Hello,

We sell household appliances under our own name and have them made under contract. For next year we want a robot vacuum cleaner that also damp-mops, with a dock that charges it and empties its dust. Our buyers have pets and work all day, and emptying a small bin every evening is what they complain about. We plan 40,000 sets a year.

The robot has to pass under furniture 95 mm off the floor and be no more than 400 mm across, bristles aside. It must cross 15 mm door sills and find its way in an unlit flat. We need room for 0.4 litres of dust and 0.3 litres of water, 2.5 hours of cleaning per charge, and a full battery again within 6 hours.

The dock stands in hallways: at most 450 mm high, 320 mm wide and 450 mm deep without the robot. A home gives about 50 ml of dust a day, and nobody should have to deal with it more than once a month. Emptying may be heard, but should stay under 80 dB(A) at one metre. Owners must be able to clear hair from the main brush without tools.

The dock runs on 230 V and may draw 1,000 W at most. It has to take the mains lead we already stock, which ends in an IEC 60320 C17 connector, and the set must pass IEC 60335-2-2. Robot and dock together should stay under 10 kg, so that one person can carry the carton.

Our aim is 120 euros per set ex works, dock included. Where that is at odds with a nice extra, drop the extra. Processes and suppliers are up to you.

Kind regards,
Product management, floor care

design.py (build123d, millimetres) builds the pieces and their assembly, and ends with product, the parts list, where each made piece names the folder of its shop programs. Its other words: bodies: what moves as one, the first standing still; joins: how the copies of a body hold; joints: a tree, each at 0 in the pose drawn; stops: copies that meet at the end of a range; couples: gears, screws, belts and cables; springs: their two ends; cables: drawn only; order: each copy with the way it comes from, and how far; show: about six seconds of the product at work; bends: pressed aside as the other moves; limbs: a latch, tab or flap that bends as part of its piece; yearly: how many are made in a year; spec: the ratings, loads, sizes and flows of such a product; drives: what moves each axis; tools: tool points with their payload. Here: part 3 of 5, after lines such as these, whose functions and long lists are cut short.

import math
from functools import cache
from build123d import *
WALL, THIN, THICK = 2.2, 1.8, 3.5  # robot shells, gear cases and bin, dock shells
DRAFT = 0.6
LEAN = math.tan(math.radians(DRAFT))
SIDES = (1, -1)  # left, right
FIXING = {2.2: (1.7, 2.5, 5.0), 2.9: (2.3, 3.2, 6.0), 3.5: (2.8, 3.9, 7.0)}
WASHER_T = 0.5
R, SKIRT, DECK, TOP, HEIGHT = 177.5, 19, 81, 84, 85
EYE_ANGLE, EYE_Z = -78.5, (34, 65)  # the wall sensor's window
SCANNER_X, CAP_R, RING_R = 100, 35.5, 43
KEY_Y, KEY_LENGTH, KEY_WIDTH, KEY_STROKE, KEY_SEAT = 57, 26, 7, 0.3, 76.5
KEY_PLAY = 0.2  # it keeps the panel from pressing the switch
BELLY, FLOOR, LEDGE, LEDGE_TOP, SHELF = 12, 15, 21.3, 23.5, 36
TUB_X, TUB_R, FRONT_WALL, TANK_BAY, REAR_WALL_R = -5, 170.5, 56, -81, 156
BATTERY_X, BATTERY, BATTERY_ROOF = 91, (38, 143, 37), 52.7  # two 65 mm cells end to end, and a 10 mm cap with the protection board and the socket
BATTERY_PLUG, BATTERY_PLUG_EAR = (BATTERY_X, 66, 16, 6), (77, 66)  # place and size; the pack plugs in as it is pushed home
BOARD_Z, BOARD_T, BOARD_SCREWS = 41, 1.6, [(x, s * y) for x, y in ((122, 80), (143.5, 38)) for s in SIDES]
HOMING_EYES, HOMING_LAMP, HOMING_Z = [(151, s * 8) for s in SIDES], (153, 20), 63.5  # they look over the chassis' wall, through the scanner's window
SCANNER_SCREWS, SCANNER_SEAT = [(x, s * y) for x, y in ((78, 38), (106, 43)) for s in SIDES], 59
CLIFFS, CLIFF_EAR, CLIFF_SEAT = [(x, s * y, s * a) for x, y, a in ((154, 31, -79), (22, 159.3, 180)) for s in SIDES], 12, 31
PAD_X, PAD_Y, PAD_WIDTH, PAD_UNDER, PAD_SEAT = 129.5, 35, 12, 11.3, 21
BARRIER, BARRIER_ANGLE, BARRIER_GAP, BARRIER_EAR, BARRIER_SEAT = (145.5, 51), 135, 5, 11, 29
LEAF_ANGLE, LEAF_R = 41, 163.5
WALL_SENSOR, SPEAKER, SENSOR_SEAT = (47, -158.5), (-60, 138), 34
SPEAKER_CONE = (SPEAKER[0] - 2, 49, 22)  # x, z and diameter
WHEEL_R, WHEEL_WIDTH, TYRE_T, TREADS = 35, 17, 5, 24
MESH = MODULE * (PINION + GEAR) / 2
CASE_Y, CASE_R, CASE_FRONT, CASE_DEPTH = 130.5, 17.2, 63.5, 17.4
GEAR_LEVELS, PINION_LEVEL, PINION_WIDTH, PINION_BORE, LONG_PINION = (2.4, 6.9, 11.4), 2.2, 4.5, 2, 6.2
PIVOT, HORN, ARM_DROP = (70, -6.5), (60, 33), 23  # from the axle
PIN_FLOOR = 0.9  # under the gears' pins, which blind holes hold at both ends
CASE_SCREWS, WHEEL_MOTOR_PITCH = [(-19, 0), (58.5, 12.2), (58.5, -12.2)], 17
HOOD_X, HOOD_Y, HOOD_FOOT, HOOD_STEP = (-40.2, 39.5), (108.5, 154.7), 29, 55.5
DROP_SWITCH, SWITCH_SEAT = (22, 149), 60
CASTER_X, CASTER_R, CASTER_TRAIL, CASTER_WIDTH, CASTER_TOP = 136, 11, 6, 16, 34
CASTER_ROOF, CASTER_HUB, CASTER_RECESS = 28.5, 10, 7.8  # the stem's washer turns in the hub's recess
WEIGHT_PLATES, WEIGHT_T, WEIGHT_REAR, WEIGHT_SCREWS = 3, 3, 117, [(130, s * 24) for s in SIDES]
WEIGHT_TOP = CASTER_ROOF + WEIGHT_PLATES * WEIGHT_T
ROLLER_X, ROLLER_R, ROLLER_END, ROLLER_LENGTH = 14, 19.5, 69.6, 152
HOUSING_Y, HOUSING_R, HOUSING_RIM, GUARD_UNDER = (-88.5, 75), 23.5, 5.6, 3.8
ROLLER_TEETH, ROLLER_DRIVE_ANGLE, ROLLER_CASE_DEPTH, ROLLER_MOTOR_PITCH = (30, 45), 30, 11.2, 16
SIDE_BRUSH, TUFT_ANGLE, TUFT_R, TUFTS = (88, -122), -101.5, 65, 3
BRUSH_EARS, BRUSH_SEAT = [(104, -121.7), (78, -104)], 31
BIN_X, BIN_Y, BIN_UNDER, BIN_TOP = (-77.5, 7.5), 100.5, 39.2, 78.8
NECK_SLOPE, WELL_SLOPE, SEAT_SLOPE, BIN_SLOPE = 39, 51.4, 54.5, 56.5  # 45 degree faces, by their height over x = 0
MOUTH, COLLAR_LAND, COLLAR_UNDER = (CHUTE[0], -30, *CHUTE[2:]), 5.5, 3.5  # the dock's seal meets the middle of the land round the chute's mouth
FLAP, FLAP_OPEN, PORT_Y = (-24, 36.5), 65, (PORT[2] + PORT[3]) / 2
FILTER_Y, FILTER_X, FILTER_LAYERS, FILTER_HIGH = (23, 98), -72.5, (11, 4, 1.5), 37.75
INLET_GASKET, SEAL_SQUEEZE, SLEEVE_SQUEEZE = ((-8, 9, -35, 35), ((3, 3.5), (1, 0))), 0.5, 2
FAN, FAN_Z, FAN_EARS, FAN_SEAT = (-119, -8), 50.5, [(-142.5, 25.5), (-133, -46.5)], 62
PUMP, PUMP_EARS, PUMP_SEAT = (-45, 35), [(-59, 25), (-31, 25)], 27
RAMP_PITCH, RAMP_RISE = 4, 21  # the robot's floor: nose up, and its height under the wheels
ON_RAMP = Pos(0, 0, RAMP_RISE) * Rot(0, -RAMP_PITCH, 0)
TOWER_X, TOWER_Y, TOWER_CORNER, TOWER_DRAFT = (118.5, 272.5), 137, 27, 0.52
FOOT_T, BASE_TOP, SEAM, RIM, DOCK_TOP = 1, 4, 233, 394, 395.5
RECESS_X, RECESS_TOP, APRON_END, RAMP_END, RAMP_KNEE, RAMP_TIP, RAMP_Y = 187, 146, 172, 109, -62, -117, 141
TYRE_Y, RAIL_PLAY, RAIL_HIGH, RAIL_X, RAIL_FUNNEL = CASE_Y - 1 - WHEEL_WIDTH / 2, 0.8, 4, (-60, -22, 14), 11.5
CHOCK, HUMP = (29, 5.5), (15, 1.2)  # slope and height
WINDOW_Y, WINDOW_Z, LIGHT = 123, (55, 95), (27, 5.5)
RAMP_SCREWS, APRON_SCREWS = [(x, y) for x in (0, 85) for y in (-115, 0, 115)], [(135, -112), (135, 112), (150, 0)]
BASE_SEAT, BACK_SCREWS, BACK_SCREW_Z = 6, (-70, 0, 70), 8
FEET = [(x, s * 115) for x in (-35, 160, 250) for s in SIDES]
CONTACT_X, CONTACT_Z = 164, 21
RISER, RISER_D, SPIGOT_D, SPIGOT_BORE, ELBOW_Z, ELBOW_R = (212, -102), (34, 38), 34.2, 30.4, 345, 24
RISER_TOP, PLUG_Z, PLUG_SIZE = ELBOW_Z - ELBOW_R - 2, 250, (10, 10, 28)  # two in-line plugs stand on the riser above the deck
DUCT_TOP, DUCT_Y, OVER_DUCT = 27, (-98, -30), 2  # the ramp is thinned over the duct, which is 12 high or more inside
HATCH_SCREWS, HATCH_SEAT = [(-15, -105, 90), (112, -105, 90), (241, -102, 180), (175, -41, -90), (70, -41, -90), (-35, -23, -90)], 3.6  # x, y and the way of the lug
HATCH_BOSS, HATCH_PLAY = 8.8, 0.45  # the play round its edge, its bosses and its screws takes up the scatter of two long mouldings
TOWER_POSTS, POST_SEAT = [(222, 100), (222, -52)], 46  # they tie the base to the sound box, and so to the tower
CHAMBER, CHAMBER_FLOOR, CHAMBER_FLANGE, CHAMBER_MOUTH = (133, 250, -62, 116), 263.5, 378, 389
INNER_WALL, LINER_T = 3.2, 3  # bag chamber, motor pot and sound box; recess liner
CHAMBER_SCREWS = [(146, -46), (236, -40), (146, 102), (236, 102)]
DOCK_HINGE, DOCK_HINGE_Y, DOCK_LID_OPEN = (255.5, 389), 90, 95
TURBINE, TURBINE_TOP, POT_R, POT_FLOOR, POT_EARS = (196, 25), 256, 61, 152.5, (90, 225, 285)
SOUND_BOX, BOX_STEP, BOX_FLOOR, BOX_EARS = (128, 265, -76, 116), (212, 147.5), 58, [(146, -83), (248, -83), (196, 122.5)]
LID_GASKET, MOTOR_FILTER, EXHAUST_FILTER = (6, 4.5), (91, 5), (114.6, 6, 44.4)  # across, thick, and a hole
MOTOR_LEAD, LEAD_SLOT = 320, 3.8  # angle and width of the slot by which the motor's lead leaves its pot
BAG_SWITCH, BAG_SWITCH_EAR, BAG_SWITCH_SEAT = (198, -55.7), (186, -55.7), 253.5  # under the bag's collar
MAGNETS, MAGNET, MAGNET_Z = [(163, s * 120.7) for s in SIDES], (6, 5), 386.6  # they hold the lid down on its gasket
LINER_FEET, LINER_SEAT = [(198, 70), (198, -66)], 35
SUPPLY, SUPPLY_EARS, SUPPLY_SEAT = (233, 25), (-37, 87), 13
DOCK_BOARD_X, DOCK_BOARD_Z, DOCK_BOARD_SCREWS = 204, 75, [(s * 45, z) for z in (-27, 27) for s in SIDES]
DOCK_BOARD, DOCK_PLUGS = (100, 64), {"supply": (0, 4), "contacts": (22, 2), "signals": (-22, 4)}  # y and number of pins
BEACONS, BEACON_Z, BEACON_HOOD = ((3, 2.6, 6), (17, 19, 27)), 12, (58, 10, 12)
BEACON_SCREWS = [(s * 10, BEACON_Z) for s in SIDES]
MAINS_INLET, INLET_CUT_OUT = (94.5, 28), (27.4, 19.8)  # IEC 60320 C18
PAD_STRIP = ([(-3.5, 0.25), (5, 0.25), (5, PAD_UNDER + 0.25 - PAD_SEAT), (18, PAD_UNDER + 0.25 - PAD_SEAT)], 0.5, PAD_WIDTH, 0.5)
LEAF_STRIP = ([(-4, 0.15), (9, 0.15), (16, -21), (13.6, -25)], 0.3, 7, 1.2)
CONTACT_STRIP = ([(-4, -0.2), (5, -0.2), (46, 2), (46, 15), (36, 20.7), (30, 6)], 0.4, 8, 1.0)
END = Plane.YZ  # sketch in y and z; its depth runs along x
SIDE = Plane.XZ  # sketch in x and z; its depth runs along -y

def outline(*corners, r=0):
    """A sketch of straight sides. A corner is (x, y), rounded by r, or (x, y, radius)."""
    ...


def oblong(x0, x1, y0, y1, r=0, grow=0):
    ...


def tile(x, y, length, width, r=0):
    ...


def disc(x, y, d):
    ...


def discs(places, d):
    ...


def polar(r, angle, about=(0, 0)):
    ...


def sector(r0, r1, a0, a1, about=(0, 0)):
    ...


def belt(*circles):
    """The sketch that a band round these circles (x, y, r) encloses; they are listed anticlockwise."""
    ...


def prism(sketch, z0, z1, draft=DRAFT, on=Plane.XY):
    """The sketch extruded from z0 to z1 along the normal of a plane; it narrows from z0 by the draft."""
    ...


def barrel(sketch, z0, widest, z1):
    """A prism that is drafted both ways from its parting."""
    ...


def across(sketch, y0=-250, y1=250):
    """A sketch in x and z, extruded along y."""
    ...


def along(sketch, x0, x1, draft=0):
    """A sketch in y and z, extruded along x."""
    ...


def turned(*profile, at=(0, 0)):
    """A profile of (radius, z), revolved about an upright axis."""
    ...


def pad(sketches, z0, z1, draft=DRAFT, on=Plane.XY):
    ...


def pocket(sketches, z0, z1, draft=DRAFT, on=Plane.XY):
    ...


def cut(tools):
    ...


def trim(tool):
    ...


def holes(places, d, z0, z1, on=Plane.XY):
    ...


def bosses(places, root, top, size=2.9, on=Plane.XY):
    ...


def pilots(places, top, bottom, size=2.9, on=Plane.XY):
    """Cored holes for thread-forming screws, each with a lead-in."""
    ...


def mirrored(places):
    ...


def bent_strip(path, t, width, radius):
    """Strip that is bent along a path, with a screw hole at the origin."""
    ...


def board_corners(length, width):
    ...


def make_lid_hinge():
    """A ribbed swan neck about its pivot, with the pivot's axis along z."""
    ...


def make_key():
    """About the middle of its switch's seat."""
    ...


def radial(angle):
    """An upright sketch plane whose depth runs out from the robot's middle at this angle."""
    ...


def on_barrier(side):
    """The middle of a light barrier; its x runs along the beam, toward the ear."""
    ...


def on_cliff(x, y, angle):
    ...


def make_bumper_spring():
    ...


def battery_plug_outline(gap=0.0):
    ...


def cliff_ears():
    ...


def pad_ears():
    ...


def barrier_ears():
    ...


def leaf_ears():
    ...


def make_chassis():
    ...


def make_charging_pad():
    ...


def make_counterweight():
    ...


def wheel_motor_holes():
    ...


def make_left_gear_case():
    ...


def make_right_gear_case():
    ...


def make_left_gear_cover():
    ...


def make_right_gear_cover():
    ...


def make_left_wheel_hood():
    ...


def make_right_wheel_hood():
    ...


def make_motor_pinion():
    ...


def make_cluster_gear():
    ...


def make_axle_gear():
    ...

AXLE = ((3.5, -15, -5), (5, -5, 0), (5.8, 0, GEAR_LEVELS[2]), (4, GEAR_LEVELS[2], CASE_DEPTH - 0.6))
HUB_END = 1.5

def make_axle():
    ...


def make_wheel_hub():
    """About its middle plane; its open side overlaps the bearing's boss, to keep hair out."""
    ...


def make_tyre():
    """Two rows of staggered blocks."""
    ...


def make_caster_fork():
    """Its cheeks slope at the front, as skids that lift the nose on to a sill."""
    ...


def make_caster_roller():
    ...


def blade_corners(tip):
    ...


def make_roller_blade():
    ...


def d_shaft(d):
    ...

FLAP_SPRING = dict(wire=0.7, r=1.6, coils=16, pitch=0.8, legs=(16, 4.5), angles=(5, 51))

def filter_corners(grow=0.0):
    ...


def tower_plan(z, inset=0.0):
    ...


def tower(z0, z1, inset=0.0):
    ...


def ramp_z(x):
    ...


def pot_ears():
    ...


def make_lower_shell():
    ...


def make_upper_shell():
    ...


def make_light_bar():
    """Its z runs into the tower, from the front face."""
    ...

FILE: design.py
def dock_window(grow=0.0):
    return oblong(-WINDOW_Y, WINDOW_Y, *WINDOW_Z, 6 + grow, grow)


def dock_board_holes():
    return [(y, DOCK_BOARD_Z + z) for y, z in DOCK_BOARD_SCREWS]


def make_recess_liner():
    t = LINER_T
    with BuildPart() as part:
        top, back = RECESS_TOP - 15, RECESS_X
        add(across(outline((60, RECESS_TOP + 13), (back, top, 14), (back, DUCT_TOP + 1), (back + t, DUCT_TOP + 1), (back + t, top + t - 0.5, 14 + t), (60, RECESS_TOP + 13 + t))))
        trim(tower(BASE_TOP, SEAM, THICK + 0.25))
        pocket(dock_window(0.05), back, back + t, 0, END)
        bosses(dock_board_holes(), back + t, DOCK_BOARD_X, on=END)
        pilots(dock_board_holes(), DOCK_BOARD_X, back + t, on=END)
        # forked feet, and struts that bear on the sound box
        for x, y in LINER_FEET:
            pad(tile(y, LINER_SEAT + t / 2, 12, t), back + t, x + 5, on=END)
            pocket(outline((x - 1.6, y - 1.6, 1.55), (x + 6, y - 1.7), (x + 6, y + 1.7), (x - 1.6, y + 1.6, 1.55)), LINER_SEAT, LINER_SEAT + t, 0)
        pad([tile(s * 56, 112, 2, 10) for s in SIDES], back + t, BOX_STEP[0], on=END)
    return part.part


def make_dock_window():
    """Its z runs into the tower, from the back of the recess."""
    with BuildPart() as part:
        pad(dock_window(), 0, LINER_T, 0)
        pad(dock_window(2.5), LINER_T, LINER_T + 1.5, 0)
        pocket(dock_window(-2), LINER_T + 1.5, 2, 0)
    return part.part


def ramp_plan(inset=0.0):
    half = [(RAMP_TIP + inset, RAMP_Y - inset, 56 - inset), (148, RAMP_Y - inset, 60), (APRON_END, TOWER_Y - 0.4 - inset), (230, TOWER_Y - 0.4 - inset)]
    return outline(*half, *[(x, -y, *r) for x, y, *r in half[::-1]])


def ramp_top(drop=0.0):
    """All that lies under the ramp and the apron: their sides rise, and between them the robot stands in a tilted dish."""
    side = [(RAMP_TIP - 5, 3), (RAMP_KNEE, ramp_z(RAMP_KNEE)), (20, ramp_z(20)), (RAMP_END, 35), (135, 37), (APRON_END, 44), (RECESS_X - 3, 47), (RECESS_X + 3, 58), (240, 58)]
    block = across(outline((RAMP_TIP - 5, -10), *[(x, z - drop) for x, z in side], (240, -10)))
    bowl = turned((0, 0), (186, 0), (226, 28), (226, 60), (0, 60)) & along(outline((-131, 0), (131, 0), (171, 28), (171, 60), (-171, 60), (-171, 28)), 0, 240)
    return block - Pos(0, 0, -drop) * ON_RAMP * bowl


@cache
def ramp_shell():
    return (prism(ramp_plan(), FOOT_T, 60) & ramp_top()) - (prism(ramp_plan(THICK), FOOT_T - 1, 60) & ramp_top(THICK))


def port_outline(grow):
    """So far outside the bore of the port's seal."""
    return oblong(*MOUTH, 1.8 + grow, 0.85 + grow)


def tyre_seat(way, slope, high):
    """The profile of a chock that the tyre touches, ahead of it or behind."""
    foot = WHEEL_R * math.tan(math.radians(slope / 2))
    crest = foot + high / math.tan(math.radians(slope))
    return outline(*[(way * x, z) for x, z in ((foot, -1), (foot, 0), (crest, high), (crest + 1.5, high), (crest + 6, 0), (crest + 6, -1))])


def hanging_bosses(places):
    add([prism(d, 45, BASE_SEAT + 2.5) & ramp_top(1) for d in discs(places, FIXING[3.5][2] + 0.8)])
    cut([turned((0, BASE_SEAT), (1.4, BASE_SEAT), (1.4 - 0.2, ramp_z(x) - 2), (0, ramp_z(x) - 2), at=(x, y)) for x, y in places])


def make_ramp():
    x0, x1, x2 = RAIL_X
    rail_y = TYRE_Y - WHEEL_WIDTH / 2 - RAIL_PLAY
    with BuildPart() as part:
        add(ramp_shell())
        trim(prism(oblong(-200, RAMP_END - 0.05, -200, 200), 0, 60))
        # ribbed tracks for the wheels
        lanes = [oblong(x, x + 6.5, s * (50 if x < RAMP_KNEE else rail_y + 1), s * 140) for x in range(RAMP_TIP + 5, -20, 8) for s in SIDES if not x < RAMP_KNEE < x + 8]
        layer = prism(ramp_plan(6), 0, 60, 0) - ramp_top(0.8)
        cut([prism(lane, 0, 60, 0) & layer for lane in lanes])
        # rails, chocks and humps, the port, and room for the duct
        rise = across(outline((x0, -1), (x0, 0), (x0 + 15, RAIL_HIGH), (x2, RAIL_HIGH), (x2, -1)))
        for s in SIDES:
            edge = [(x0, rail_y - RAIL_FUNNEL), (x1, rail_y), (x2, rail_y)]
            rail = prism(outline(*[(x, s * y) for x, y in edge + [(x, y - 2.4) for x, y in edge[::-1]]]), -1, RAIL_HIGH, RAMP_PITCH + 1) & rise
            chocks = [across(tyre_seat(1, *CHOCK)) & prism(tile(0, s * TYRE_Y + k * 4.5, 80, 2.6), -1, 6, 2) for k in SIDES]
            add([ON_RAMP * solid for solid in (rail, *chocks, across(tyre_seat(-1, *HUMP), s * TYRE_Y - 7, s * TYRE_Y + 7))])
        cut(ON_RAMP * prism(port_outline(2.5), 2, -6, 5))
        cut(prism(oblong(RAMP_KNEE - 1, 24, *DUCT_Y, 2, 0.8), 0, 40, 0) & ramp_top(OVER_DUCT))
        hanging_bosses(RAMP_SCREWS)
    return part.part


def contact_ears():
    return mirrored([(CONTACT_X, PAD_Y)])


def make_apron():
    with BuildPart() as part:
        add(ramp_shell())
        trim(prism(oblong(RAMP_END + 0.05, RECESS_X - 0.05, -200, 200), 0, 60))
        pocket([oblong(APRON_END - 0.8, 200, s * (TOWER_Y - THICK - 1.3), s * 150) for s in SIDES], 60, 0)
        # slots and bosses of the charging contacts
        pocket([oblong(115, 140, s * PAD_Y - 5, s * PAD_Y + 5, 1) for s in SIDES], 40, 20)
        add([prism(d, 40, CONTACT_Z) & ramp_top(1) for d in discs(contact_ears(), 6.4)])
        pilots(contact_ears(), CONTACT_Z, ramp_z(CONTACT_X) - 2)
        hanging_bosses(APRON_SCREWS)
    return part.part


def make_dock_contact():
    return bent_strip(*CONTACT_STRIP)


def make_port_seal():
    """On the robot's floor; it stands on the duct, and its thin lip presses under the robot's collar"""
    foot, lip = -OVER_DUCT - 0.3, COLLAR_UNDER + SEAL_SQUEEZE
    with BuildPart() as part:
        pad(port_outline(1.5), foot, 0, 0)
        pad(port_outline(1.5), 0, lip, -12)
        pocket(port_outline(0), foot, 0, 0)
        pocket(port_outline(0.6), 0, lip, -12)
    return part.part


def back_pilots():
    return [along(disc(y, BACK_SCREW_Z, FIXING[3.5][0]), TOWER_X[1] - 16, TOWER_X[1]) for y in BACK_SCREWS]


def supply_ears():
    return [(SUPPLY[0], y) for y in SUPPLY_EARS]


def under_ramp(gap):
    return ON_RAMP * prism(tile(90, 0, 400, 400), -THICK - gap, -80, 0)


def duct_plan(t):
    (x, y), (y0, y1), end = RISER, DUCT_Y, RAMP_KNEE + 0.5
    return outline((end + t, y0 + t), (165 + t / 2, y0 + t), (188 + t / 2, y - 22 + t), (x + 22 - t, y - 22 + t), (x + 22 - t, y + 22 - t / 2), (190 - t / 2, -48 - t), (60 - t / 4, -48 - t), (20 - t / 4, y1 - t), (end + t, y1 - t), r=5 - t)


def hatch_plan(gap):
    lugs = [Pos(x, y) * Rot(0, 0, a) * oblong(-4.6, 13, -4.6, 4.6, 4.5 + gap, gap) for x, y, a in HATCH_SCREWS]
    return duct_plan(-gap) + lugs


def make_dock_base():
    cups, inner, post_y = RAMP_SCREWS + APRON_SCREWS, TOWER_X[1] - THICK - 0.1, TOWER_POSTS[0][1]
    with BuildPart() as part:
        pad([oblong(RAMP_KNEE - 4, APRON_END + 5, -130, 130, 20), tower_plan(BASE_TOP, 0.3) & oblong(APRON_END + 0.2, 300, -200, 200)], FOOT_T, BASE_TOP, 0)
        spigot = (tower_plan(BASE_TOP, THICK + 0.15) - tower_plan(BASE_TOP, THICK + 2.15)) & oblong(RECESS_X + 4, 300, -200, 200)
        pad(spigot, BASE_TOP, BASE_TOP + 3, 0)
        pad([oblong(inner - 12, inner, y - 3.2, y + 3.2) for y in BACK_SCREWS], BASE_TOP, BACK_SCREW_Z + 3.2)
        ribs = [oblong(-45, 168, y - 1.1, y + 1.1) for y in (-124, -14, 20, 55, 90, 124)] + [oblong(x - 1.1, x + 1.1, -14, 124) for x in (-20, 20, 55, 110)]
        add([prism(rib, BASE_TOP, 35) & under_ramp(0.05) for rib in ribs])
        pad(oblong(110, TOWER_POSTS[0][0], post_y - 1.1, post_y + 1.1), BASE_TOP, 24)
        pad(duct_plan(2.1) - duct_plan(3.8), BASE_TOP, BASE_TOP + 1.2, 0)  # tongue for the duct's weld
        pad(discs(cups, 12), BASE_TOP, BASE_SEAT + 2.5)
        pocket(discs(cups, 7.6), FOOT_T, BASE_SEAT)
        holes(cups, FIXING[3.5][1], BASE_SEAT, BASE_SEAT + 2.5)
        pad(discs(TOWER_POSTS, 13), BASE_TOP, POST_SEAT)
        pocket(discs(TOWER_POSTS, 8.6), FOOT_T, POST_SEAT - 2.5)
        holes(TOWER_POSTS, FIXING[3.5][1], POST_SEAT - 2.5, POST_SEAT)
        # the duct's floor is a hatch, which lies in a rebate
        pad(discs(HATCH_SCREWS, 13.2), BASE_TOP, HATCH_SEAT + 2 * THIN)
        bosses(HATCH_SCREWS, HATCH_SEAT + 2 * THIN, HATCH_SEAT + 10)
        pocket(hatch_plan(HATCH_PLAY), FOOT_T, FOOT_T + THIN, 0)
        pocket(discs(HATCH_SCREWS, HATCH_BOSS + 2 * HATCH_PLAY), FOOT_T + THIN, HATCH_SEAT + THIN, 0)
        pocket(duct_plan(3.8), FOOT_T + THIN, BASE_TOP, 0)
        pilots(HATCH_SCREWS, HATCH_SEAT + THIN, HATCH_SEAT + 10.1)
        bosses(supply_ears(), BASE_TOP, SUPPLY_SEAT)
        pilots(supply_ears(), SUPPLY_SEAT, BASE_TOP)
        bosses(LINER_FEET[:1], BASE_TOP, LINER_SEAT + 0.05)
        pocket(discs(LINER_FEET[:1], 4), FOOT_T, LINER_SEAT - 8)
        pilots(LINER_FEET[:1], LINER_SEAT + 0.05, LINER_SEAT - 8.1)
        cut(back_pilots())
    return part.part


def make_duct_hatch():
    """Clear, so that a blockage is seen; it unscrews from under the base"""
    with BuildPart() as part:
        pad(hatch_plan(0), FOOT_T, FOOT_T + THIN, 0)
        pad(discs(HATCH_SCREWS, HATCH_BOSS), FOOT_T + THIN, HATCH_SEAT + THIN, 1)
        holes(HATCH_SCREWS, 5.5 + 2 * HATCH_PLAY, FOOT_T, HATCH_SEAT)
        holes(HATCH_SCREWS, 2.9 + 2 * HATCH_PLAY, HATCH_SEAT, HATCH_SEAT + THIN)
    return part.part


def duct_roof(t):
    """All that lies under the duct's roof, which follows the ramp."""
    line = [(x, ramp_z(x) - wall - 0.3) for x, wall in ((-70, OVER_DUCT), (0, OVER_DUCT), (22, THICK))] + [(141, DUCT_TOP), (250, DUCT_TOP)]
    return across(outline((-70, 0), *[(x, z - t) for x, z in line], (250, 0)))


def make_dirt_duct():
    """A channel that is welded on the base, from the port to the riser"""
    r, bore, top = RISER_D[0] / 2 - 0.03, SPIGOT_BORE / 2, DUCT_TOP + 16
    with BuildPart() as part:
        add(prism(duct_plan(0), BASE_TOP, 40) & duct_roof(0))
        add(turned((0, DUCT_TOP), (r, DUCT_TOP), (r - 15 * LEAN, top - 1), (r - 1, top), (0, top), at=RISER))
        cut(prism(duct_plan(2), BASE_TOP, 40) & duct_roof(THIN))
        pocket(disc(*RISER, 2 * bore), DUCT_TOP - 3, top)
        bosses(LINER_FEET[1:], DUCT_TOP, LINER_SEAT + 0.05)
        pilots(LINER_FEET[1:], LINER_SEAT + 0.05, DUCT_TOP)
        pocket(Pos((ON_RAMP * Pos(0, 0, -OVER_DUCT)).position.X, 0) * port_outline(-0.1), 25, 8)
    return part.part


def make_riser():
    """A rigid tube, glued on the duct before the tower is lowered over it"""
    with BuildPart() as part:
        pad(disc(0, 0, RISER_D[1]), 0, RISER_TOP - DUCT_TOP, 0)
        holes([(0, 0)], RISER_D[0], 0, RISER_TOP - DUCT_TOP)
    return part.part


def elbow_run(d):
    """From the riser's top round the bend to the chamber's wall; the riser's top is at the origin."""
    rise, end = ELBOW_Z - RISER_TOP, CHAMBER[2] - 1 - RISER[1]
    start, finish = (0, 0, rise - ELBOW_R), (0, ELBOW_R, rise)
    path = Wire([Edge.make_line((0, 0, 0), start), Edge.make_tangent_arc(start, (0, 0, 1), finish), Edge.make_line(finish, (0, end, rise))])
    return Solid.sweep(disc(0, 0, d), path)


def elbow_socket():
    """It grips the riser, and its bell mouth finds that as the bag chamber is lowered."""
    r = RISER_D[1] / 2 - 0.3
    return turned((0, 0), (r, 0), (r, -10), (r + 2, -15), (0, -15))


def make_elbow():
    r = RISER_D[1] / 2
    with BuildPart() as part:
        add([elbow_run(2 * r), turned((0, 2), (r, 2), (r + 2, 0), (r + 2, -10), (r + 3.1, -15), (0, -15))])
        cut([elbow_run(SPIGOT_D - 0.8), elbow_socket()])
    return part.part


def chamber_inlet(d, y0, y1):
    return across(disc(RISER[0], ELBOW_Z, d), y0, y1)


def spigot_bore():
    return prism(disc(RISER[0], ELBOW_Z, SPIGOT_BORE), 14 - CHAMBER[2], -CHAMBER[2] - INNER_WALL - 1, DRAFT, SIDE)


def dock_hinge_bore(side, d):
    return across(disc(*DOCK_HINGE, d), side * (DOCK_HINGE_Y - 9), side * (DOCK_HINGE_Y + 9))


def magnet_posts(root):
    """Those of lid and chamber meet when the gasket is squeezed by a third"""
    d, long = MAGNET
    pad(discs(MAGNETS, d + 2.4), root, MAGNET_Z)
    holes(MAGNETS, d + 0.05, MAGNET_Z, MAGNET_Z + math.copysign(long, root - MAGNET_Z))

def make_bag_chamber():
    """Its flange holds the upper shell down"""
    t, wall_y = INNER_WALL, CHAMBER[2]
    with BuildPart() as part:
        add(barrel(oblong(*CHAMBER, 12), CHAMBER_FLOOR, CHAMBER_FLANGE, CHAMBER_MOUTH))
        pad(tower_plan(RIM, THICK + 0.2), CHAMBER_FLANGE, CHAMBER_FLANGE + t)
        cut(along(outline((wall_y, CHAMBER_FLANGE), (-TOWER_Y, CHAMBER_FLANGE + 0.9), (-TOWER_Y, CHAMBER_FLANGE)), RISER[0] - 22.5, RISER[0] + 22.5))  # draft for the spigot's slide
        add(prism(disc(RISER[0], ELBOW_Z, SPIGOT_D), -wall_y - 1.5, -wall_y + 14, DRAFT, SIDE))
        pocket(oblong(*CHAMBER, 12 - t + 0.1, 0.1 - t), CHAMBER_MOUTH, CHAMBER_FLOOR + t)
        # rails for the bag's collar, and a ring that holds the filter on the grid
        for s in SIDES:
            x, y = RISER[0] + s * 25, wall_y + t
            pad(outline((x, y - 1.5), (x + s * 3, y - 1.5), (x + s * 3, y + 6.5), (x - s * 4, y + 6.5), (x - s * 4, y + 3.5), (x, y + 3.5)), CHAMBER_FLOOR + t, ELBOW_Z + 25, 0.52)
        pocket([Pos(*TURBINE) * sector(r, r + 6, a + 8, a + 82) for r in (8, 17, 26) for a in range(0, 360, 90)], CHAMBER_FLOOR + t, CHAMBER_FLOOR)
        pad(disc(*TURBINE, 94) - disc(*TURBINE, 90.4), CHAMBER_FLOOR + t, CHAMBER_FLOOR + t + 5)
        holes(CHAMBER_SCREWS, FIXING[3.5][1], CHAMBER_FLOOR, CHAMBER_FLOOR + t)
        holes([BAG_SWITCH], 3.4, CHAMBER_FLOOR, CHAMBER_FLOOR + t)
        magnet_posts(CHAMBER_FLANGE + t)
        x, z = DOCK_HINGE
        lug = outline((x - 2.7, CHAMBER_FLANGE + 1), (x + 2.7, CHAMBER_FLANGE + 1), (x + 2.55, z + 2.55, 2.5), (x - 2.55, z + 2.55, 2.5))
        add([across(lug) & prism(tile(x, s * (DOCK_HINGE_Y + k * 4.4), 20, 4), CHAMBER_FLANGE, RIM) for s in SIDES for k in SIDES])
        cut([spigot_bore(), dock_hinge_bore(1, 1.96), dock_hinge_bore(-1, 1.96)])
    return part.part


def make_dock_lid():
    (x, z), under = DOCK_HINGE, DOCK_TOP - THICK
    with BuildPart() as part:
        pad(oblong(*TOWER_X, -TOWER_Y, TOWER_Y, 24, -12), under, DOCK_TOP)
        fillet(part.edges().group_by(Axis.Z)[-1], 1.5)
        # hinge lugs
        lug = outline((x - 2.6, z - 2.6, 2.5), (x + 2.6, z - 2.6, 2.5), (x + 2.7, under + 1), (x - 2.7, under + 1))
        add([across(lug) & prism(tile(x, s * DOCK_HINGE_Y, 20, 4.2), under + 1, z - 4) for s in SIDES])
        cut([dock_hinge_bore(s, 2.2) for s in SIDES])
        magnet_posts(under)
    return part.part


def gasket_corners(grow):
    x0, x1, y0, y1 = CHAMBER
    return [(x, y, 12 + grow) for x, y in ((x0 - grow, y0 - grow), (x1 + grow, y0 - grow), (x1 + grow, y1 + grow), (x0 - grow, y1 + grow))]


def make_lid_gasket():
    with BuildPart() as part:
        pad(outline(*gasket_corners(0)), 0, LID_GASKET[1], 0)
        pocket(outline(*gasket_corners(-LID_GASKET[0])), 0, LID_GASKET[1], 0)
    return part.part


def make_motor_pot():
    """It hangs in the lower shell's deck; the air leaves through its floor"""
    t = INNER_WALL
    with BuildPart() as part:
        add(barrel(disc(0, 0, 2 * POT_R), POT_FLOOR, SEAM, TURBINE_TOP - 2))
        pad([disc(0, 0, 2 * POT_R + 6)] + [belt((*polar(POT_R + 8, a), 5), (*polar(POT_R - 2, a), 8)) for a in POT_EARS], SEAM, SEAM + t)
        pocket(disc(0, 0, 2 * POT_R - 2 * t + 0.2), TURBINE_TOP - 2, POT_FLOOR + t)
        pad(disc(0, 0, 44.2) - disc(0, 0, 40), POT_FLOOR + t, POT_FLOOR + t + 8)
        pocket([sector(28, 52, a + 4, a + 26) for a in range(-90, 90, 30)], POT_FLOOR + t, POT_FLOOR)
        holes([polar(POT_R + 8, a) for a in POT_EARS], FIXING[3.5][1], SEAM, SEAM + t)
        pocket(Rot(0, 0, MOTOR_LEAD) * tile(POT_R - 1, 0, 8, LEAD_SLOT + 0.4), TURBINE_TOP - 2, SEAM + t)
    return part.part


def box_window():
    return along(oblong(-60, 60, BOX_FLOOR + 7, 127, 4), SOUND_BOX[1] - 8, SOUND_BOX[1] + 1)


def make_sound_box():
    """It encloses the motor pot, and leads the exhaust past the boards to the slots"""
    t, top, (step_x, step_z) = INNER_WALL, SEAM - THICK, BOX_STEP
    body = lambda inset: prism(oblong(*SOUND_BOX, 18 - inset, -inset), top, BOX_FLOOR + inset) - prism(oblong(0, step_x + 1 + inset, -200, 200), BOX_FLOOR - 1, step_z + inset)
    with BuildPart() as part:
        add(body(0))
        pad([belt((x, y, 4.5), (x + (TURBINE[0] - x) / 10, y - math.copysign(9, y), 8)) for x, y in BOX_EARS], top, top - t)
        cut([body(t), box_window()])
        holes(BOX_EARS, FIXING[3.5][1], top - t, top)
        bosses(TOWER_POSTS, BOX_FLOOR, POST_SEAT, 3.5)
        pilots(TOWER_POSTS, POST_SEAT, BOX_FLOOR, 3.5)
    return part.part


def make_upper_motor_cup():
    """About the top of the motor"""
    seal = CHAMBER_FLOOR - TURBINE_TOP + 1  # its lip presses under the bag chamber
    with BuildPart() as part:
        add(turned((36, 0), (51.4, 0), (51.4, -12), (POT_R - INNER_WALL, -12), (POT_R - INNER_WALL + 0.1, 4), (38.2, 4), (38, seal), (36, seal)))
    return part.part


def make_lower_motor_cup():
    seat = TURBINE_TOP - 98 - POT_FLOOR - INNER_WALL
    with BuildPart() as part:
        add(turned((6, 0), (20, 0), (20.1, seat + 8), (14.65, seat + 8), (14.65, seat), (6, seat)))
    return part.part


def make_motor_filter():
    with BuildPart() as part:
        pad(disc(0, 0, MOTOR_FILTER[0]), 0, MOTOR_FILTER[1], 0)
    return part.part


def make_exhaust_filter():
    with BuildPart() as part:
        pad(disc(0, 0, EXHAUST_FILTER[0]), 0, EXHAUST_FILTER[1], 0)
        holes([(0, 0)], EXHAUST_FILTER[2], 0, EXHAUST_FILTER[1])
    return part.part


def make_dock_board():
    with BuildPart() as part:
        pad(outline(*board_corners(*DOCK_BOARD)), 0, BOARD_T, 0)
        holes(DOCK_BOARD_SCREWS, FIXING[2.9][1], 0, BOARD_T)
        holes(BEACON_SCREWS, FIXING[2.2][1], 0, BOARD_T)
    return part.part


def make_beacon_hood():
    """It stands on the dock board: a cell and a slit for each beacon cut the room into four zones"""
    (wide, high, deep), wall = BEACON_HOOD, 1.4
    screws = [(x, 0) for x, _ in BEACON_SCREWS]
    with BuildPart() as part:
        pad(tile(0, 0, wide, high, 2), 0, deep)
        pocket(tile(0, 0, wide - 2 * wall, high - 2 * wall, 0.6), 0, deep - wall)
        pad([tile(x, 0, wall, high - wall) for x, _ in screws + [(0, 0)]], deep - wall, 0)
        bosses(screws, deep - wall, 0, 2.2)
        pilots(screws, 0, deep - 2 * wall, 2.2)
        pocket([oblong(s * a, s * b, -3, 3) for _, a, b in BEACONS for s in SIDES], deep - wall, deep, 0)
    return part.part


# ================================================================ bought parts
def pan_screw(d, length, head, high):
    with BuildPart() as part:
        add(turned((0, -length), (d / 2 - 0.3, -length), (d / 2, 0.3 - length), (d / 2, 0), (head / 2, 0), (head / 2, high * 0.5), (head * 0.33, high), (0, high)))
        pocket([tile(0, 0, head * 0.5, head * 0.12), tile(0, 0, head * 0.12, head * 0.5)], high, high * 0.4, 0)
    return part.part


@cache
def make_tapping_screw(d, length):
    return pan_screw(d, length, {2.2: 4.2, 2.9: 5.5, 3.5: 6.6}[d], 0.83 * d)


@cache
def make_machine_screw(d, length):
    return pan_screw(d, length, {2: 4, 2.5: 5, 3: 5.6}[d], {2: 1.6, 2.5: 2.1, 3: 2.4}[d])


@cache
def make_ring(bore, d, width):
    with BuildPart() as part:
        pad(disc(0, 0, d), 0, width, 0)
        holes([(0, 0)], bore, 0, width)
    return part.part


@cache
def make_dowel(d, length):
    with BuildPart() as part:
        pad(disc(0, 0, d), 0, length, 0)
        chamfer(part.edges().filter_by(GeomType.CIRCLE), d / 10)
    return part.part


def brushed_motor(d, length, spigot, screws, thread):
    """The can, under its mounting face."""
    add(turned((0, -length), (d / 2, -length, 1), (d / 2, 0, 1), (spigot / 2, 0), (spigot / 2, 1.5), (0, 1.5)))
    holes([(0, 0)], 2.1, 2, 2 - length)
    holes([(0, s * screws / 2) for s in SIDES], thread, 0, -4)


def make_wheel_motor():
    with BuildPart() as part:
        brushed_motor(24.4, 30.8, 9.1, WHEEL_MOTOR_PITCH, 3)
        pad(disc(0, 0, 22), -30.8, -32, 0)  # encoder board, disc and socket
        pad([disc(0, 0, 11), tile(0, 8, 12, 4)], -32, -35.3, 0)
    return part.part


def make_roller_motor():
    with BuildPart() as part:
        brushed_motor(27.7, 38, 10, ROLLER_MOTOR_PITCH, 2.5)
        pad([disc(0, 0, 10)] + [tile(0, s * 10, 3, 1) for s in SIDES], -38, -41, 0)
    return part.part


def make_motor_shaft():
    with BuildPart() as part:
        pad(disc(0, 0, PINION_BORE), -28, PINION_LEVEL, 0)
        pad(disc(0, 0, PINION_BORE + 0.04), PINION_LEVEL, PINION_LEVEL + PINION_WIDTH, 0)  # straight knurl for the pinion; drawn plain, over its crests
    return part.part


def ears(places, seat, toward, t=2, size=2.9):
    pad([belt((x, y, FIXING[size][2] / 2 + 0.4), (*toward, FIXING[size][2] / 2 + 0.5)) for x, y in places], seat, seat + t, 0)
    holes(places, FIXING[size][1], seat, seat + t)


def make_side_brush_motor():
    motor = (96, -103)
    with BuildPart() as part:
        pad(belt((*SIDE_BRUSH, 11.5), (*motor, 11)), 27, 37, 0)
        pad(disc(*motor, 21), 37, 62, 0)
        ears(BRUSH_EARS, BRUSH_SEAT, (90, -116))
        holes([SIDE_BRUSH], 6.1, 27, 35)
    return part.part


def make_side_brush_shaft():
    with BuildPart() as part:
        pad(disc(0, 0, 6), 19, 34.9, 0)
        pad(d_shaft(6), 11, 19, 0)
        holes([(0, 0)], 3, 11, 18)
    return part.part


def make_tuft():
    with BuildPart() as part:
        pad(tile(0, 8.88, 3.16, 1.4, 0.4), 6.1, 23, 0, END)
        add(Solid.make_loft([(END.offset(r) * tile(0, z, w, 1.4, 0.4)).outer_wire() for r, z, w in ((23, 8.88, 3.16), (TUFT_R, 0.7, 13))], ruled=True))  # as it lies on the floor
    return part.part


def make_bristle_strip():
    with BuildPart() as part:
        pad(outline(*blade_corners(3)), 0, ROLLER_LENGTH, 0)
    return part.part


def make_scanner_base():
    with BuildPart() as part:
        pad(disc(SCANNER_X, 0, 70), BATTERY_ROOF + 1.3, SCANNER_SEAT + 2, 0)
        pad(belt((SCANNER_X, 0, 20), (58, -20, 10)), BATTERY_ROOF + 1.3, SCANNER_SEAT + 2, 0)  # belt cover and motor
        pad(disc(58, -20, 18), BATTERY_ROOF + 1.3, 38, 0)
        pad(discs(SCANNER_SCREWS, 6.4), SCANNER_SEAT, SCANNER_SEAT + 3, 0)
        ears(SCANNER_SCREWS, SCANNER_SEAT, (SCANNER_X, 0))
        holes(SCANNER_SCREWS, FIXING[2.9][1], SCANNER_SEAT, SCANNER_SEAT + 3)
        holes([(SCANNER_X, 0)], 25.1, SCANNER_SEAT + 2, 56)
    return part.part


def make_scanner_head():
    # it stays down, and looks through the bumper's window
    low = SCANNER_SEAT + 2.2
    with BuildPart() as part:
        add(turned((0, 56.1), (12.5, 56.1), (12.5, low), (31, low), (31, 78.5, 2), (0, 78.5)))
        holes([(-11, 70)], 7, 24, 32, END)  # laser and lens
        holes([(10, 70)], 11, 24, 32, END)
    return part.part


def make_fan():
    top = FAN_Z + 23
    with BuildPart() as part:
        add(turned((0, FAN_Z), (34, FAN_Z, 5), (34, top, 8), (0, top), at=FAN))
        pad(oblong(-112, -85, -47, FAN[1] - 8), FAN_Z + 1.5, top, 0)
        pad(disc(*FAN, 40), top, top + 2, 0)  # driver board and its socket
        pad(tile(FAN[0], FAN[1] + 12, 10, 5), top + 2, top + 4.5, 0)
        ears(FAN_EARS, FAN_SEAT, FAN)
        holes([FAN], 62, FAN_Z + 2, top - 6)
        holes([FAN], 30, FAN_Z, FAN_Z + 2)
        holes([FAN], 3.1, top - 6, top)
        pocket(oblong(-110, -87, -47, FAN[1] - 10), FAN_Z + 3, top - 6, 0)
    return part.part


def impeller(d, high, shaft, reach):
    """A disc with its vanes under it, on a shaft that runs from reach[0] to reach[1]."""
    pad(disc(0, 0, d), high - 1.5, high, 0)
    pad([Rot(0, 0, a) * Pos(d / 4, 0) * Rot(0, 0, 35) * oblong(0, d / 4, -0.5, 0.5) for a in range(0, 360, 40)], 0, high - 1.5, 0)
    pad(disc(0, 0, shaft), *reach, 0)


def make_fan_impeller():
    with BuildPart() as part:
        impeller(52, 13.8, 3, (8, 19.9))
    return part.part


def make_battery():
    (x, y, z), room = BATTERY, BATTERY_ROOF - WALL - BELLY
    with BuildPart() as part:
        add(across(tile(0, room / 2, x, z, 8), -y / 2, y / 2))
        add([across(tile(0, room / 2, x + 1.2, room, 6), k - 10, k + 10) for k in (-45, 45)])  # foam bands
        add(across(tile(0, 12, 26, 14, 2), -y / 2 - 0.6, y / 2 + 0.6))  # foam ends
        cut(Pos(-BATTERY_X, 0) * prism(battery_plug_outline(0.1), room, room - 6.5, 0))  # its socket, off the middle, so that it goes in one way only
    return part.part


def make_battery_plug():
    with BuildPart() as part:
        pad(battery_plug_outline(), BATTERY_ROOF - WALL - 6, SCANNER_SEAT + 2, 0)
        ears([BATTERY_PLUG_EAR], SCANNER_SEAT, (BATTERY_X - 6, BATTERY_PLUG[1]))
    return part.part


def make_side_looker():
    """An infrared receiver or LED on its spacer, about the middle of its pads."""
    lens = HOMING_Z - BOARD_Z - BOARD_T
    with BuildPart() as part:
        pad(tile(0, 0, 4, 7.6, 0.5), 0, lens - 4, 0)
        pad(tile(0, 0, 2.8, 5), lens - 4, lens + 2.9, 0)
        pad(disc(0, lens, 4), 1.4, 3.4, 20, END)
    return part.part


def make_water_coupling():
    with BuildPart() as part:
        add(turned((1.2, -1), (5, -1), (5, 0), (3.75, 0), (3.75, 6), (1.2, 6)))
    return part.part


@cache
def make_magnet(d, length):
    with BuildPart() as part:
        pad(disc(0, 0, d), 0, length, 0)
    return part.part


def make_cliff_sensor():
    with BuildPart() as part:
        pad(tile(0, 0, 16, 8, 1), LEDGE + 0.2, CLIFF_SEAT + 2, 0)
        ears([(CLIFF_EAR, 0)], CLIFF_SEAT, (0, 0))
        holes([(s * 4, 0) for s in SIDES], 4, LEDGE, LEDGE + 1.2)
    return part.part


def make_light_barrier():
    """About the middle of its fork."""
    with BuildPart() as part:
        pad(tile(0, 0, BARRIER_GAP + 9, 5), LEDGE_TOP + 0.3, BARRIER_SEAT + 5, 0)
        ears([(BARRIER_EAR, 0)], BARRIER_SEAT, (BARRIER_EAR - 3.5, 0))
        pocket(tile(0, 0, BARRIER_GAP, 9), LEDGE_TOP, BARRIER_SEAT + 3, 0)
    return part.part


def make_wall_sensor():
    x, y = polar(166, EYE_ANGLE)
    with BuildPart() as part:
        pad(Pos(x, y) * Rot(0, 0, EYE_ANGLE) * tile(0, 0, 9, 16, 1), SENSOR_SEAT + 0.3, 62, 0)
        ears([WALL_SENSOR], SENSOR_SEAT, (x + 4, y + 2))
        holes([(0, 43), (0, 55)], 7, 169, 172, radial(EYE_ANGLE))
    return part.part


def make_speaker():
    x, y = SPEAKER_CONE[0], SPEAKER[1] + 10
    with BuildPart() as part:
        pad(tile(x, y, 26, 11, 2), SENSOR_SEAT, 64, 0)
        ears([SPEAKER], SENSOR_SEAT, (x, y))
        cut(across(disc(*SPEAKER_CONE), y + 4.5, y + 6))
    return part.part


def make_drop_switch():
    """Upright, about its screw; its lever hangs in the way of the arm's horn."""
    with BuildPart() as part:
        pad(oblong(7, 17, -3.2, 3.2), HOOD_STEP - SWITCH_SEAT, 15.5, 0)
        ears([(0, 0)], 0, (8, 0), 1.5, 2.2)
    return part.part


def make_drop_switch_lever():
    with BuildPart() as part:
        add(across(outline((17, 15.4), (17, 14.2), (21.05, -1.5), (21.2, -1.46), (17.15, 14.22), (17.15, 15.4)), -1.8, 1.8))
    return part.part


def make_key_switch():
    with BuildPart() as part:
        pad(tile(0, 0, 6, 6), 0, 3.4, 0)
        pad(tile(0, 0, 4, 16), 0, 0.3, 0)  # the flex lead
        holes([(0, 0)], 3.6, 3.4, 3 - KEY_STROKE)
    return part.part


def make_key_plunger():
    with BuildPart() as part:
        pad(disc(0, 0, 3.5), 3, TOP - WALL - KEY_PLAY - 1.2 - KEY_SEAT, 0)
    return part.part


def make_pump():
    x, y = PUMP
    with BuildPart() as part:
        add(across(disc(x, PUMP_SEAT - 1, 20), y - 20, y + 25))
        add([across(disc(x + s * 4, PUMP_SEAT - 6, 3), y - 27, y - 20) for s in SIDES])
        ears(PUMP_EARS, PUMP_SEAT - 2, (x, PUMP_EARS[0][1] + 0.1))
    return part.part


def make_tank_valve():
    with BuildPart() as part:
        add(turned((1, -6), (2.5, -6), (2.5, 0), (3.2, 0), (3.2, 0.8), (1.5, 0.8), (1.5, 6), (1, 6)))
    return part.part


def make_pleated_filter():
    (y0, z0), _, (y1, z1), _ = filter_corners()
    with BuildPart() as part:
        pad(outline(*filter_corners(), r=1), 0, FILTER_LAYERS[0], 0)
        pocket([oblong(y, y + 2.6, z0 + 2, z1 - 2) for y in range(int(y0) + 3, int(y1) - 3, 4)], 0, FILTER_LAYERS[0] - 1, 0)
    return part.part


def make_mesh_filter():
    (y0, z0), _, (y1, z1), _ = filter_corners()
    with BuildPart() as part:
        pad(outline(*filter_corners(), r=1), 0, FILTER_LAYERS[2], 0)
        pocket([oblong(y, y + 21, z0 + 2, z1 - 2) for y in range(int(y0) + 3, int(y1) - 10, 24)], FILTER_LAYERS[2], 0.3, 0)
    return part.part


def make_vacuum_motor():
    """About the middle of its inlet face."""
    with BuildPart() as part:
        add(turned((18, 0), (52.5, 0), (52.5, -40, 4), (36, -40), (36, -90, 6), (15, -90), (15, -98), (0, -98), (0, -94), (4.05, -94), (4.05, -22), (50, -22), (50, -2), (18, -2)))
        pocket([sector(39, 48, a + 10, a + 50) for a in range(0, 360, 60)], -41, -21, 0)
    return part.part


def make_vacuum_rotor():
    with BuildPart() as part:
        impeller(94, 17, 8, (12, 90.9))
    return part.part


def make_inline_plug():
    """Both halves, mated, in the holder that sticks on the riser; about the riser's axis."""
    deep, wide, long = PLUG_SIZE
    with BuildPart() as part:
        pad(oblong(RISER_D[0] / 2, RISER_D[1] / 2 + deep, -wide / 2, wide / 2, 1), 0, long, 0)
        holes([(0, 0)], RISER_D[1] + 0.04, 0, long)
    return part.part


def make_bag_switch():
    with BuildPart() as part:
        pad(tile(*BAG_SWITCH, 13, 7), BAG_SWITCH_SEAT, CHAMBER_FLOOR, 0)
        ears([BAG_SWITCH_EAR], BAG_SWITCH_SEAT, (BAG_SWITCH[0] - 5, BAG_SWITCH[1]))
        holes([BAG_SWITCH], 3.1, CHAMBER_FLOOR, CHAMBER_FLOOR - 5)
    return part.part


def make_bag_switch_plunger():
    """As the bag's collar holds it down, by 2 mm."""
    with BuildPart() as part:
        pad(disc(*BAG_SWITCH, 3), CHAMBER_FLOOR - 4.5, CHAMBER_FLOOR + INNER_WALL, 0)
    return part.part


def make_dust_bag():
    (x0, x1, y0, y1), floor = CHAMBER, CHAMBER_FLOOR + INNER_WALL
    with BuildPart() as part:
        pad(oblong(x0 + 7, x1 - 7, y0 + 14, y1 - 7, 10), floor + 5, CHAMBER_MOUTH - 6, 0)
        add(across(oblong(RISER[0] - 24.8, RISER[0] + 24.8, floor, ELBOW_Z + 34), y0 + INNER_WALL + 1.4, y0 + INNER_WALL + 3.4))  # the card collar
        add([chamber_inlet(38, y0 + 5, y0 + 15), chamber_inlet(41, y0 + INNER_WALL - 0.1, y0 + 5)])  # neck, and the foam ring that presses on the wall
        pocket(oblong(x0 + 8, x1 - 8, y0 + 15, y1 - 8, 9), floor + 6, CHAMBER_MOUTH - 7, 0)
        cut(chamber_inlet(32, y0, y0 + 16))
    return part.part


def make_power_supply():
    with BuildPart() as part:
        pad(tile(*SUPPLY, 44, 112, 3), BASE_TOP + 0.5, 44, 0)
        ears(supply_ears(), SUPPLY_SEAT, SUPPLY)
    return part.part


def make_mains_inlet():
    """IEC 60320 C18; z points out of the wall."""
    with BuildPart() as part:
        pad(tile(0, 0, *(side - 0.1 for side in INLET_CUT_OUT), 2), 0, -16, 0)
        pad(tile(0, 0, 31, 23.5, 2), 0, 3, 0)
        pocket(outline((-12, -8, 2), (12, -8, 2), (12, 3), (7, 8), (-7, 8), (-12, 3)), 3, -14, 0)
        pad([tile(s * 7, -2, 2, 4) for s in SIDES], -14, -2, 0)
        for s in SIDES:  # snap arms behind the wall
            side, catch = s * (INLET_CUT_OUT[0] / 2 - 0.05), -THICK - 0.1
            pocket([tile(side, y, 6, 0.6) for y in (-5.8, 2.3)], catch + 0.6, -14, 0)
            pocket(oblong(side - 3, side + 3, -6.1, 2.6), catch, catch + 0.6, 0)
            add(across(outline((side, catch), (side + s * 0.7, catch), (side, catch - 5)), -5.5, 2))
    return part.part


def make_led():
    with BuildPart() as part:
        add(turned((0, 0), (1.9, 0), (1.9, 1), (1.5, 1), (1.5, 5.16, 1.4), (0, 5.16)))
        pad(tile(0, 0, 3, 0.5), 0, -4, 0)
    return part.part


def make_foot():
    with BuildPart() as part:
        pad(disc(0, 0, 16), 0, -FOOT_T, 0)
    return part.part


# ================================================================ places
def at(x, y, z=0):
    """A place on the robot."""
    return ON_RAMP * Pos(x, y, z)


def frame(origin, x_dir, z_dir):
    return Location(Plane(origin, x_dir=x_dir, z_dir=z_dir))


def on_arm(side, x=0, y=0, z=0):
    """A place in a gear case, given as in the right one."""
    return ON_RAMP * frame((0, side * CASE_Y, WHEEL_R), (1, 0, 0), (0, side, 0)) * Pos(x, -side * y, z)


OVER, TO_FRONT, TO_RIGHT, FACING_FRONT = Rot(180, 0, 0), Rot(0, 90, 0), Location(SIDE), Location(END)
ROLLER_DRIVE = ON_RAMP * frame((ROLLER_X, HOUSING_Y[1], ROLLER_R), (math.cos(math.radians(ROLLER_DRIVE_ANGLE)), 0, math.sin(math.radians(ROLLER_DRIVE_ANGLE))), (0, 1, 0))
ROLLER = ROLLER_DRIVE * Pos(0, 0, ROLLER_END - HOUSING_Y[1]) * Rot(0, 0, 45 + ROLLER_DRIVE_ANGLE)
BRUSH = at(*SIDE_BRUSH) * Rot(0, 0, TUFT_ANGLE)
LIGHT_X = TOWER_X[0] + (SEAM - BASE_TOP) * math.tan(math.radians(TOWER_DRAFT))
ON_DOCK_BOARD = frame((DOCK_BOARD_X + BOARD_T, 0, DOCK_BOARD_Z), (0, -1, 0), (-1, 0, 0))
SPRING_Z = WHEEL_R + HORN[1]
ON_FLAP_SPRING = at(FLAP[0], PORT_Y + FLAP_SPRING["coils"] * FLAP_SPRING["pitch"] / 2, FLAP[1]) * TO_RIGHT
INLET_FLAP_X = BIN_X[1] - THIN - 0.15  # where the bin's drafted wall meets its sloping floor
ON_INLET_FLAP = at(INLET_FLAP_X, 0, INLET_FLAP_X + BIN_SLOPE + 2.5) * Rot(0, -45, 0)

if __name__ == "__main__":
    tiny, short, screw = make_tapping_screw(2.2, 6.5), make_tapping_screw(2.9, 6.5), make_tapping_screw(2.9, 9.5)
    large, washer = make_tapping_screw(3.5, 13), make_ring(3.2, 7, WASHER_T)
    hinge, key, leaf, charging_pad, contact = make_lid_hinge(), make_key(), make_bumper_spring(), make_charging_pad(), make_dock_contact()
    pinion, cluster, axle_gear, axle, hub, tyre = make_motor_pinion(), make_cluster_gear(), make_axle_gear(), make_axle(), make_wheel_hub(), make_tyre()
    wheel_motor, shaft, blade, bristles, tuft = make_wheel_motor(), make_motor_shaft(), make_roller_blade(), make_bristle_strip(), make_tuft()
    inline_plug, side_looker = make_inline_plug(), make_side_looker()
    assembly = Compound(children=[
        Location() * make_dock_base(),  # Dock base-1
        *[Pos(*p, FOOT_T) * make_foot() for p in FEET],  # Foot
        Location() * make_dirt_duct(),  # Dirt duct-1
        Location() * make_duct_hatch(),  # Duct hatch-1
        *[Pos(x, y, HATCH_SEAT) * OVER * screw for x, y, _ in HATCH_SCREWS],  # Hatch screw
        Pos(*RISER, DUCT_TOP) * make_riser(),  # Riser-1
        Pos(*RISER, PLUG_Z) * inline_plug,  # Motor plug-1
        Pos(*RISER, PLUG_Z) * Rot(0, 0, 180) * inline_plug,  # Signal plug-1
        ON_RAMP * make_port_seal(),  # Port seal-1
        Location() * make_ramp(),  # Ramp-1
        Location() * make_apron(),  # Apron-1
        *[Pos(*p, BASE_SEAT) * OVER * make_tapping_screw(3.5, 9.5) for p in RAMP_SCREWS + APRON_SCREWS],  # Base screw
        *[Pos(*p, CONTACT_Z) * Rot(0, 0, 180) * contact for p in contact_ears()],  # Dock contact
        *[Pos(*p, CONTACT_Z - CONTACT_STRIP[1]) * OVER * short for p in contact_ears()],  # Contact screw
        Location() * make_power_supply(),  # Power supply-1
        *[Pos(*p, SUPPLY_SEAT + 2) * screw for p in supply_ears()],  # Supply screw
        Location() * make_lower_shell(),  # Lower shell-1
        *[Pos(TOWER_X[1], y, BACK_SCREW_Z) * TO_FRONT * large for y in BACK_SCREWS],  # Back screw
        Pos(TOWER_X[1] - 0.15, *MAINS_INLET) * FACING_FRONT * make_mains_inlet(),  # Mains inlet-1
        Location() * make_sound_box(),  # Sound box-1
        *[Pos(*p, SEAM - THICK - INNER_WALL) * OVER * large for p in BOX_EARS],  # Box screw
        *[Pos(*p, POST_SEAT - 2.5) * OVER * large for p in TOWER_POSTS],  # Tower screw
        Location() * make_recess_liner(),  # Recess liner-1
        *[Pos(*p, LINER_SEAT + LINER_T - 0.08) * screw for p in LINER_FEET],  # Liner screw
        Pos(RECESS_X, 0, 0) * FACING_FRONT * make_dock_window(),  # Dock window-1
        ON_DOCK_BOARD * make_dock_board(),  # Dock board-1
        *[ON_DOCK_BOARD * Pos(*p) * OVER * screw for p in DOCK_BOARD_SCREWS],  # Dock board screw
        ON_DOCK_BOARD * Pos(0, BEACON_Z, BOARD_T) * make_beacon_hood(),  # Beacon hood-1
        *[ON_DOCK_BOARD * Pos(*p) * OVER * tiny for p in BEACON_SCREWS],  # Beacon screw
        Pos(*TURBINE) * make_motor_pot(),  # Motor pot-1
        *[Pos(*p, SEAM + INNER_WALL) * large for p in pot_ears()],  # Pot screw
        Pos(*TURBINE, POT_FLOOR + INNER_WALL) * make_exhaust_filter(),  # Exhaust filter-1
        Pos(*TURBINE, POT_FLOOR + INNER_WALL) * make_lower_motor_cup(),  # Lower motor cup-1
        Pos(*TURBINE, TURBINE_TOP) * make_vacuum_motor(),  # Vacuum motor-1
        Pos(*TURBINE, TURBINE_TOP - 3) * OVER * make_vacuum_rotor(),  # Vacuum rotor-1
        Pos(*TURBINE, TURBINE_TOP) * make_upper_motor_cup(),  # Upper motor cup-1
        Location() * make_bag_switch(),  # Bag switch-1
        Location() * make_bag_switch_plunger(),  # Bag switch plunger-1
        Pos(*BAG_SWITCH_EAR, BAG_SWITCH_SEAT + 2) * screw,  # Bag switch screw-1
        Location() * make_upper_shell(),  # Upper shell-1
        Pos(LIGHT_X, 0, 0) * FACING_FRONT * make_light_bar(),  # Light bar-1
        Pos(LIGHT_X + THICK + 5.4, 0, SEAM + 3) * Rot(0, -90, 0) * make_led(),  # Status LED-1
        Location() * make_bag_chamber(),  # Bag chamber-1
        *[Pos(*p, CHAMBER_FLOOR + INNER_WALL) * large for p in CHAMBER_SCREWS],  # Chamber screw
        Pos(*RISER, RISER_TOP) * make_elbow(),  # Elbow-1
        Pos(*TURBINE, CHAMBER_FLOOR + INNER_WALL) * make_motor_filter(),  # Motor filter-1
        Location() * make_dust_bag(),  # Dust bag-1
        Location() * make_dock_lid(),  # Dock lid-1
        Pos(0, 0, DOCK_TOP - THICK - LID_GASKET[1]) * make_lid_gasket(),  # Lid gasket-1
        *[Pos(*p, MAGNET_Z) * make_magnet(*MAGNET) for p in MAGNETS],  # Lid magnet
        *[Pos(*p, MAGNET_Z - MAGNET[1]) * make_magnet(*MAGNET) for p in MAGNETS],  # Chamber magnet
        *[Pos(DOCK_HINGE[0], s * DOCK_HINGE_Y + 6, DOCK_HINGE[1]) * TO_RIGHT * make_dowel(2, 12) for s in SIDES],  # Lid pin

        ON_RAMP * make_chassis(),  # Chassis-1
        *[ON_RAMP * on_cliff(*place) * make_cliff_sensor() for place in CLIFFS],  # Cliff sensor
        *[at(*p, CLIFF_SEAT + 2) * screw for p in cliff_ears()],  # Cliff screw
        *[at(*p, PAD_SEAT) * charging_pad for p in pad_ears()],  # Charging pad
        *[at(*p, PAD_SEAT + PAD_STRIP[1]) * short for p in pad_ears()],  # Pad screw
        *[ON_RAMP * on_barrier(s) * make_light_barrier() for s in SIDES],  # Light barrier
        *[at(*p, BARRIER_SEAT + 2) * screw for p in barrier_ears()],  # Barrier screw
        *[at(*p, FRONT_WALL) * Rot(0, 0, s * LEAF_ANGLE) * leaf for s, p in zip(SIDES, leaf_ears())],  # Bumper spring
        *[at(*p, FRONT_WALL + LEAF_STRIP[1]) * short for p in leaf_ears()],  # Leaf screw

        ON_RAMP * make_wall_sensor(),  # Wall sensor-1
        ON_RAMP * make_speaker(),  # Speaker-1
        *[at(*p, SENSOR_SEAT + 2) * screw for p in (WALL_SENSOR, SPEAKER)],  # Sensor screw
        at(CASTER_X, 0) * make_caster_fork(),  # Caster fork-1
        at(CASTER_X - CASTER_TRAIL, 0, CASTER_R) * TO_RIGHT * make_caster_roller(),  # Caster roller-1
        at(CASTER_X - CASTER_TRAIL, 11, CASTER_R) * TO_RIGHT * make_dowel(3, 22),  # Caster axle-1
        at(CASTER_X, 0, CASTER_TOP + 0.2) * washer,  # Caster washer-1
        at(CASTER_X, 0, CASTER_TOP + 0.2 + WASHER_T) * screw,  # Caster screw-1
        *[at(0, 0, CASTER_ROOF + k * WEIGHT_T) * make_counterweight() for k in range(WEIGHT_PLATES)],  # Counterweight
        *[at(*p, WEIGHT_TOP) * make_tapping_screw(2.9, 19) for p in WEIGHT_SCREWS],  # Weight screw

        on_arm(1) * make_left_gear_case(),  # Left gear case-1
        on_arm(-1) * make_right_gear_case(),  # Right gear case-1
        on_arm(1) * make_left_gear_cover(),  # Left gear cover-1
        on_arm(-1) * make_right_gear_cover(),  # Right gear cover-1
        *[on_arm(s, *p, CASE_DEPTH + THIN) * tiny for s in SIDES for p in CASE_SCREWS],  # Case screw
        *[on_arm(s, 3 * MESH) * Rot(0, 0, 90 + 90 * s) * wheel_motor for s in SIDES],  # Wheel motor
        *[on_arm(s, 3 * MESH) * shaft for s in SIDES],  # Wheel motor shaft
        *[on_arm(s, *p, THIN) * make_machine_screw(3, 5) for s in SIDES for p in wheel_motor_holes()],  # Wheel motor screw
        *[on_arm(s, 3 * MESH, 0, PINION_LEVEL) * pinion for s in SIDES],  # Motor pinion
        *[on_arm(s, (2 - k) * MESH, 0, GEAR_LEVELS[k]) * cluster for s in SIDES for k in (0, 1)],  # Cluster gear
        *[on_arm(s, (2 - k) * MESH, 0, PIN_FLOOR) * make_dowel(2, 18) for s in SIDES for k in (0, 1)],  # Gear pin
        *[on_arm(s, z=GEAR_LEVELS[2]) * axle_gear for s in SIDES],  # Axle gear
        *[on_arm(s) * axle for s in SIDES],  # Axle
        *[on_arm(s, z=-5) * make_ring(7.2, 11, 5) for s in SIDES],  # Bearing outer ring
        *[on_arm(s, z=-5) * make_ring(5, 7.1, 5) for s in SIDES],  # Bearing inner ring
        *[on_arm(s, z=-1 - WHEEL_WIDTH / 2) * hub for s in SIDES],  # Wheel hub
        *[on_arm(s, z=-1 - WHEEL_WIDTH / 2) * tyre for s in SIDES],  # Tyre
        *[on_arm(s, z=AXLE[0][1] - HUB_END) * OVER * make_machine_screw(2, 5) for s in SIDES],  # Wheel screw
        *[on_arm(s, *PIVOT, -17.5) * make_dowel(4, 35) for s in SIDES],  # Arm rod
        ON_RAMP * make_left_wheel_hood(),  # Left wheel hood-1
        ON_RAMP * make_right_wheel_hood(),  # Right wheel hood-1
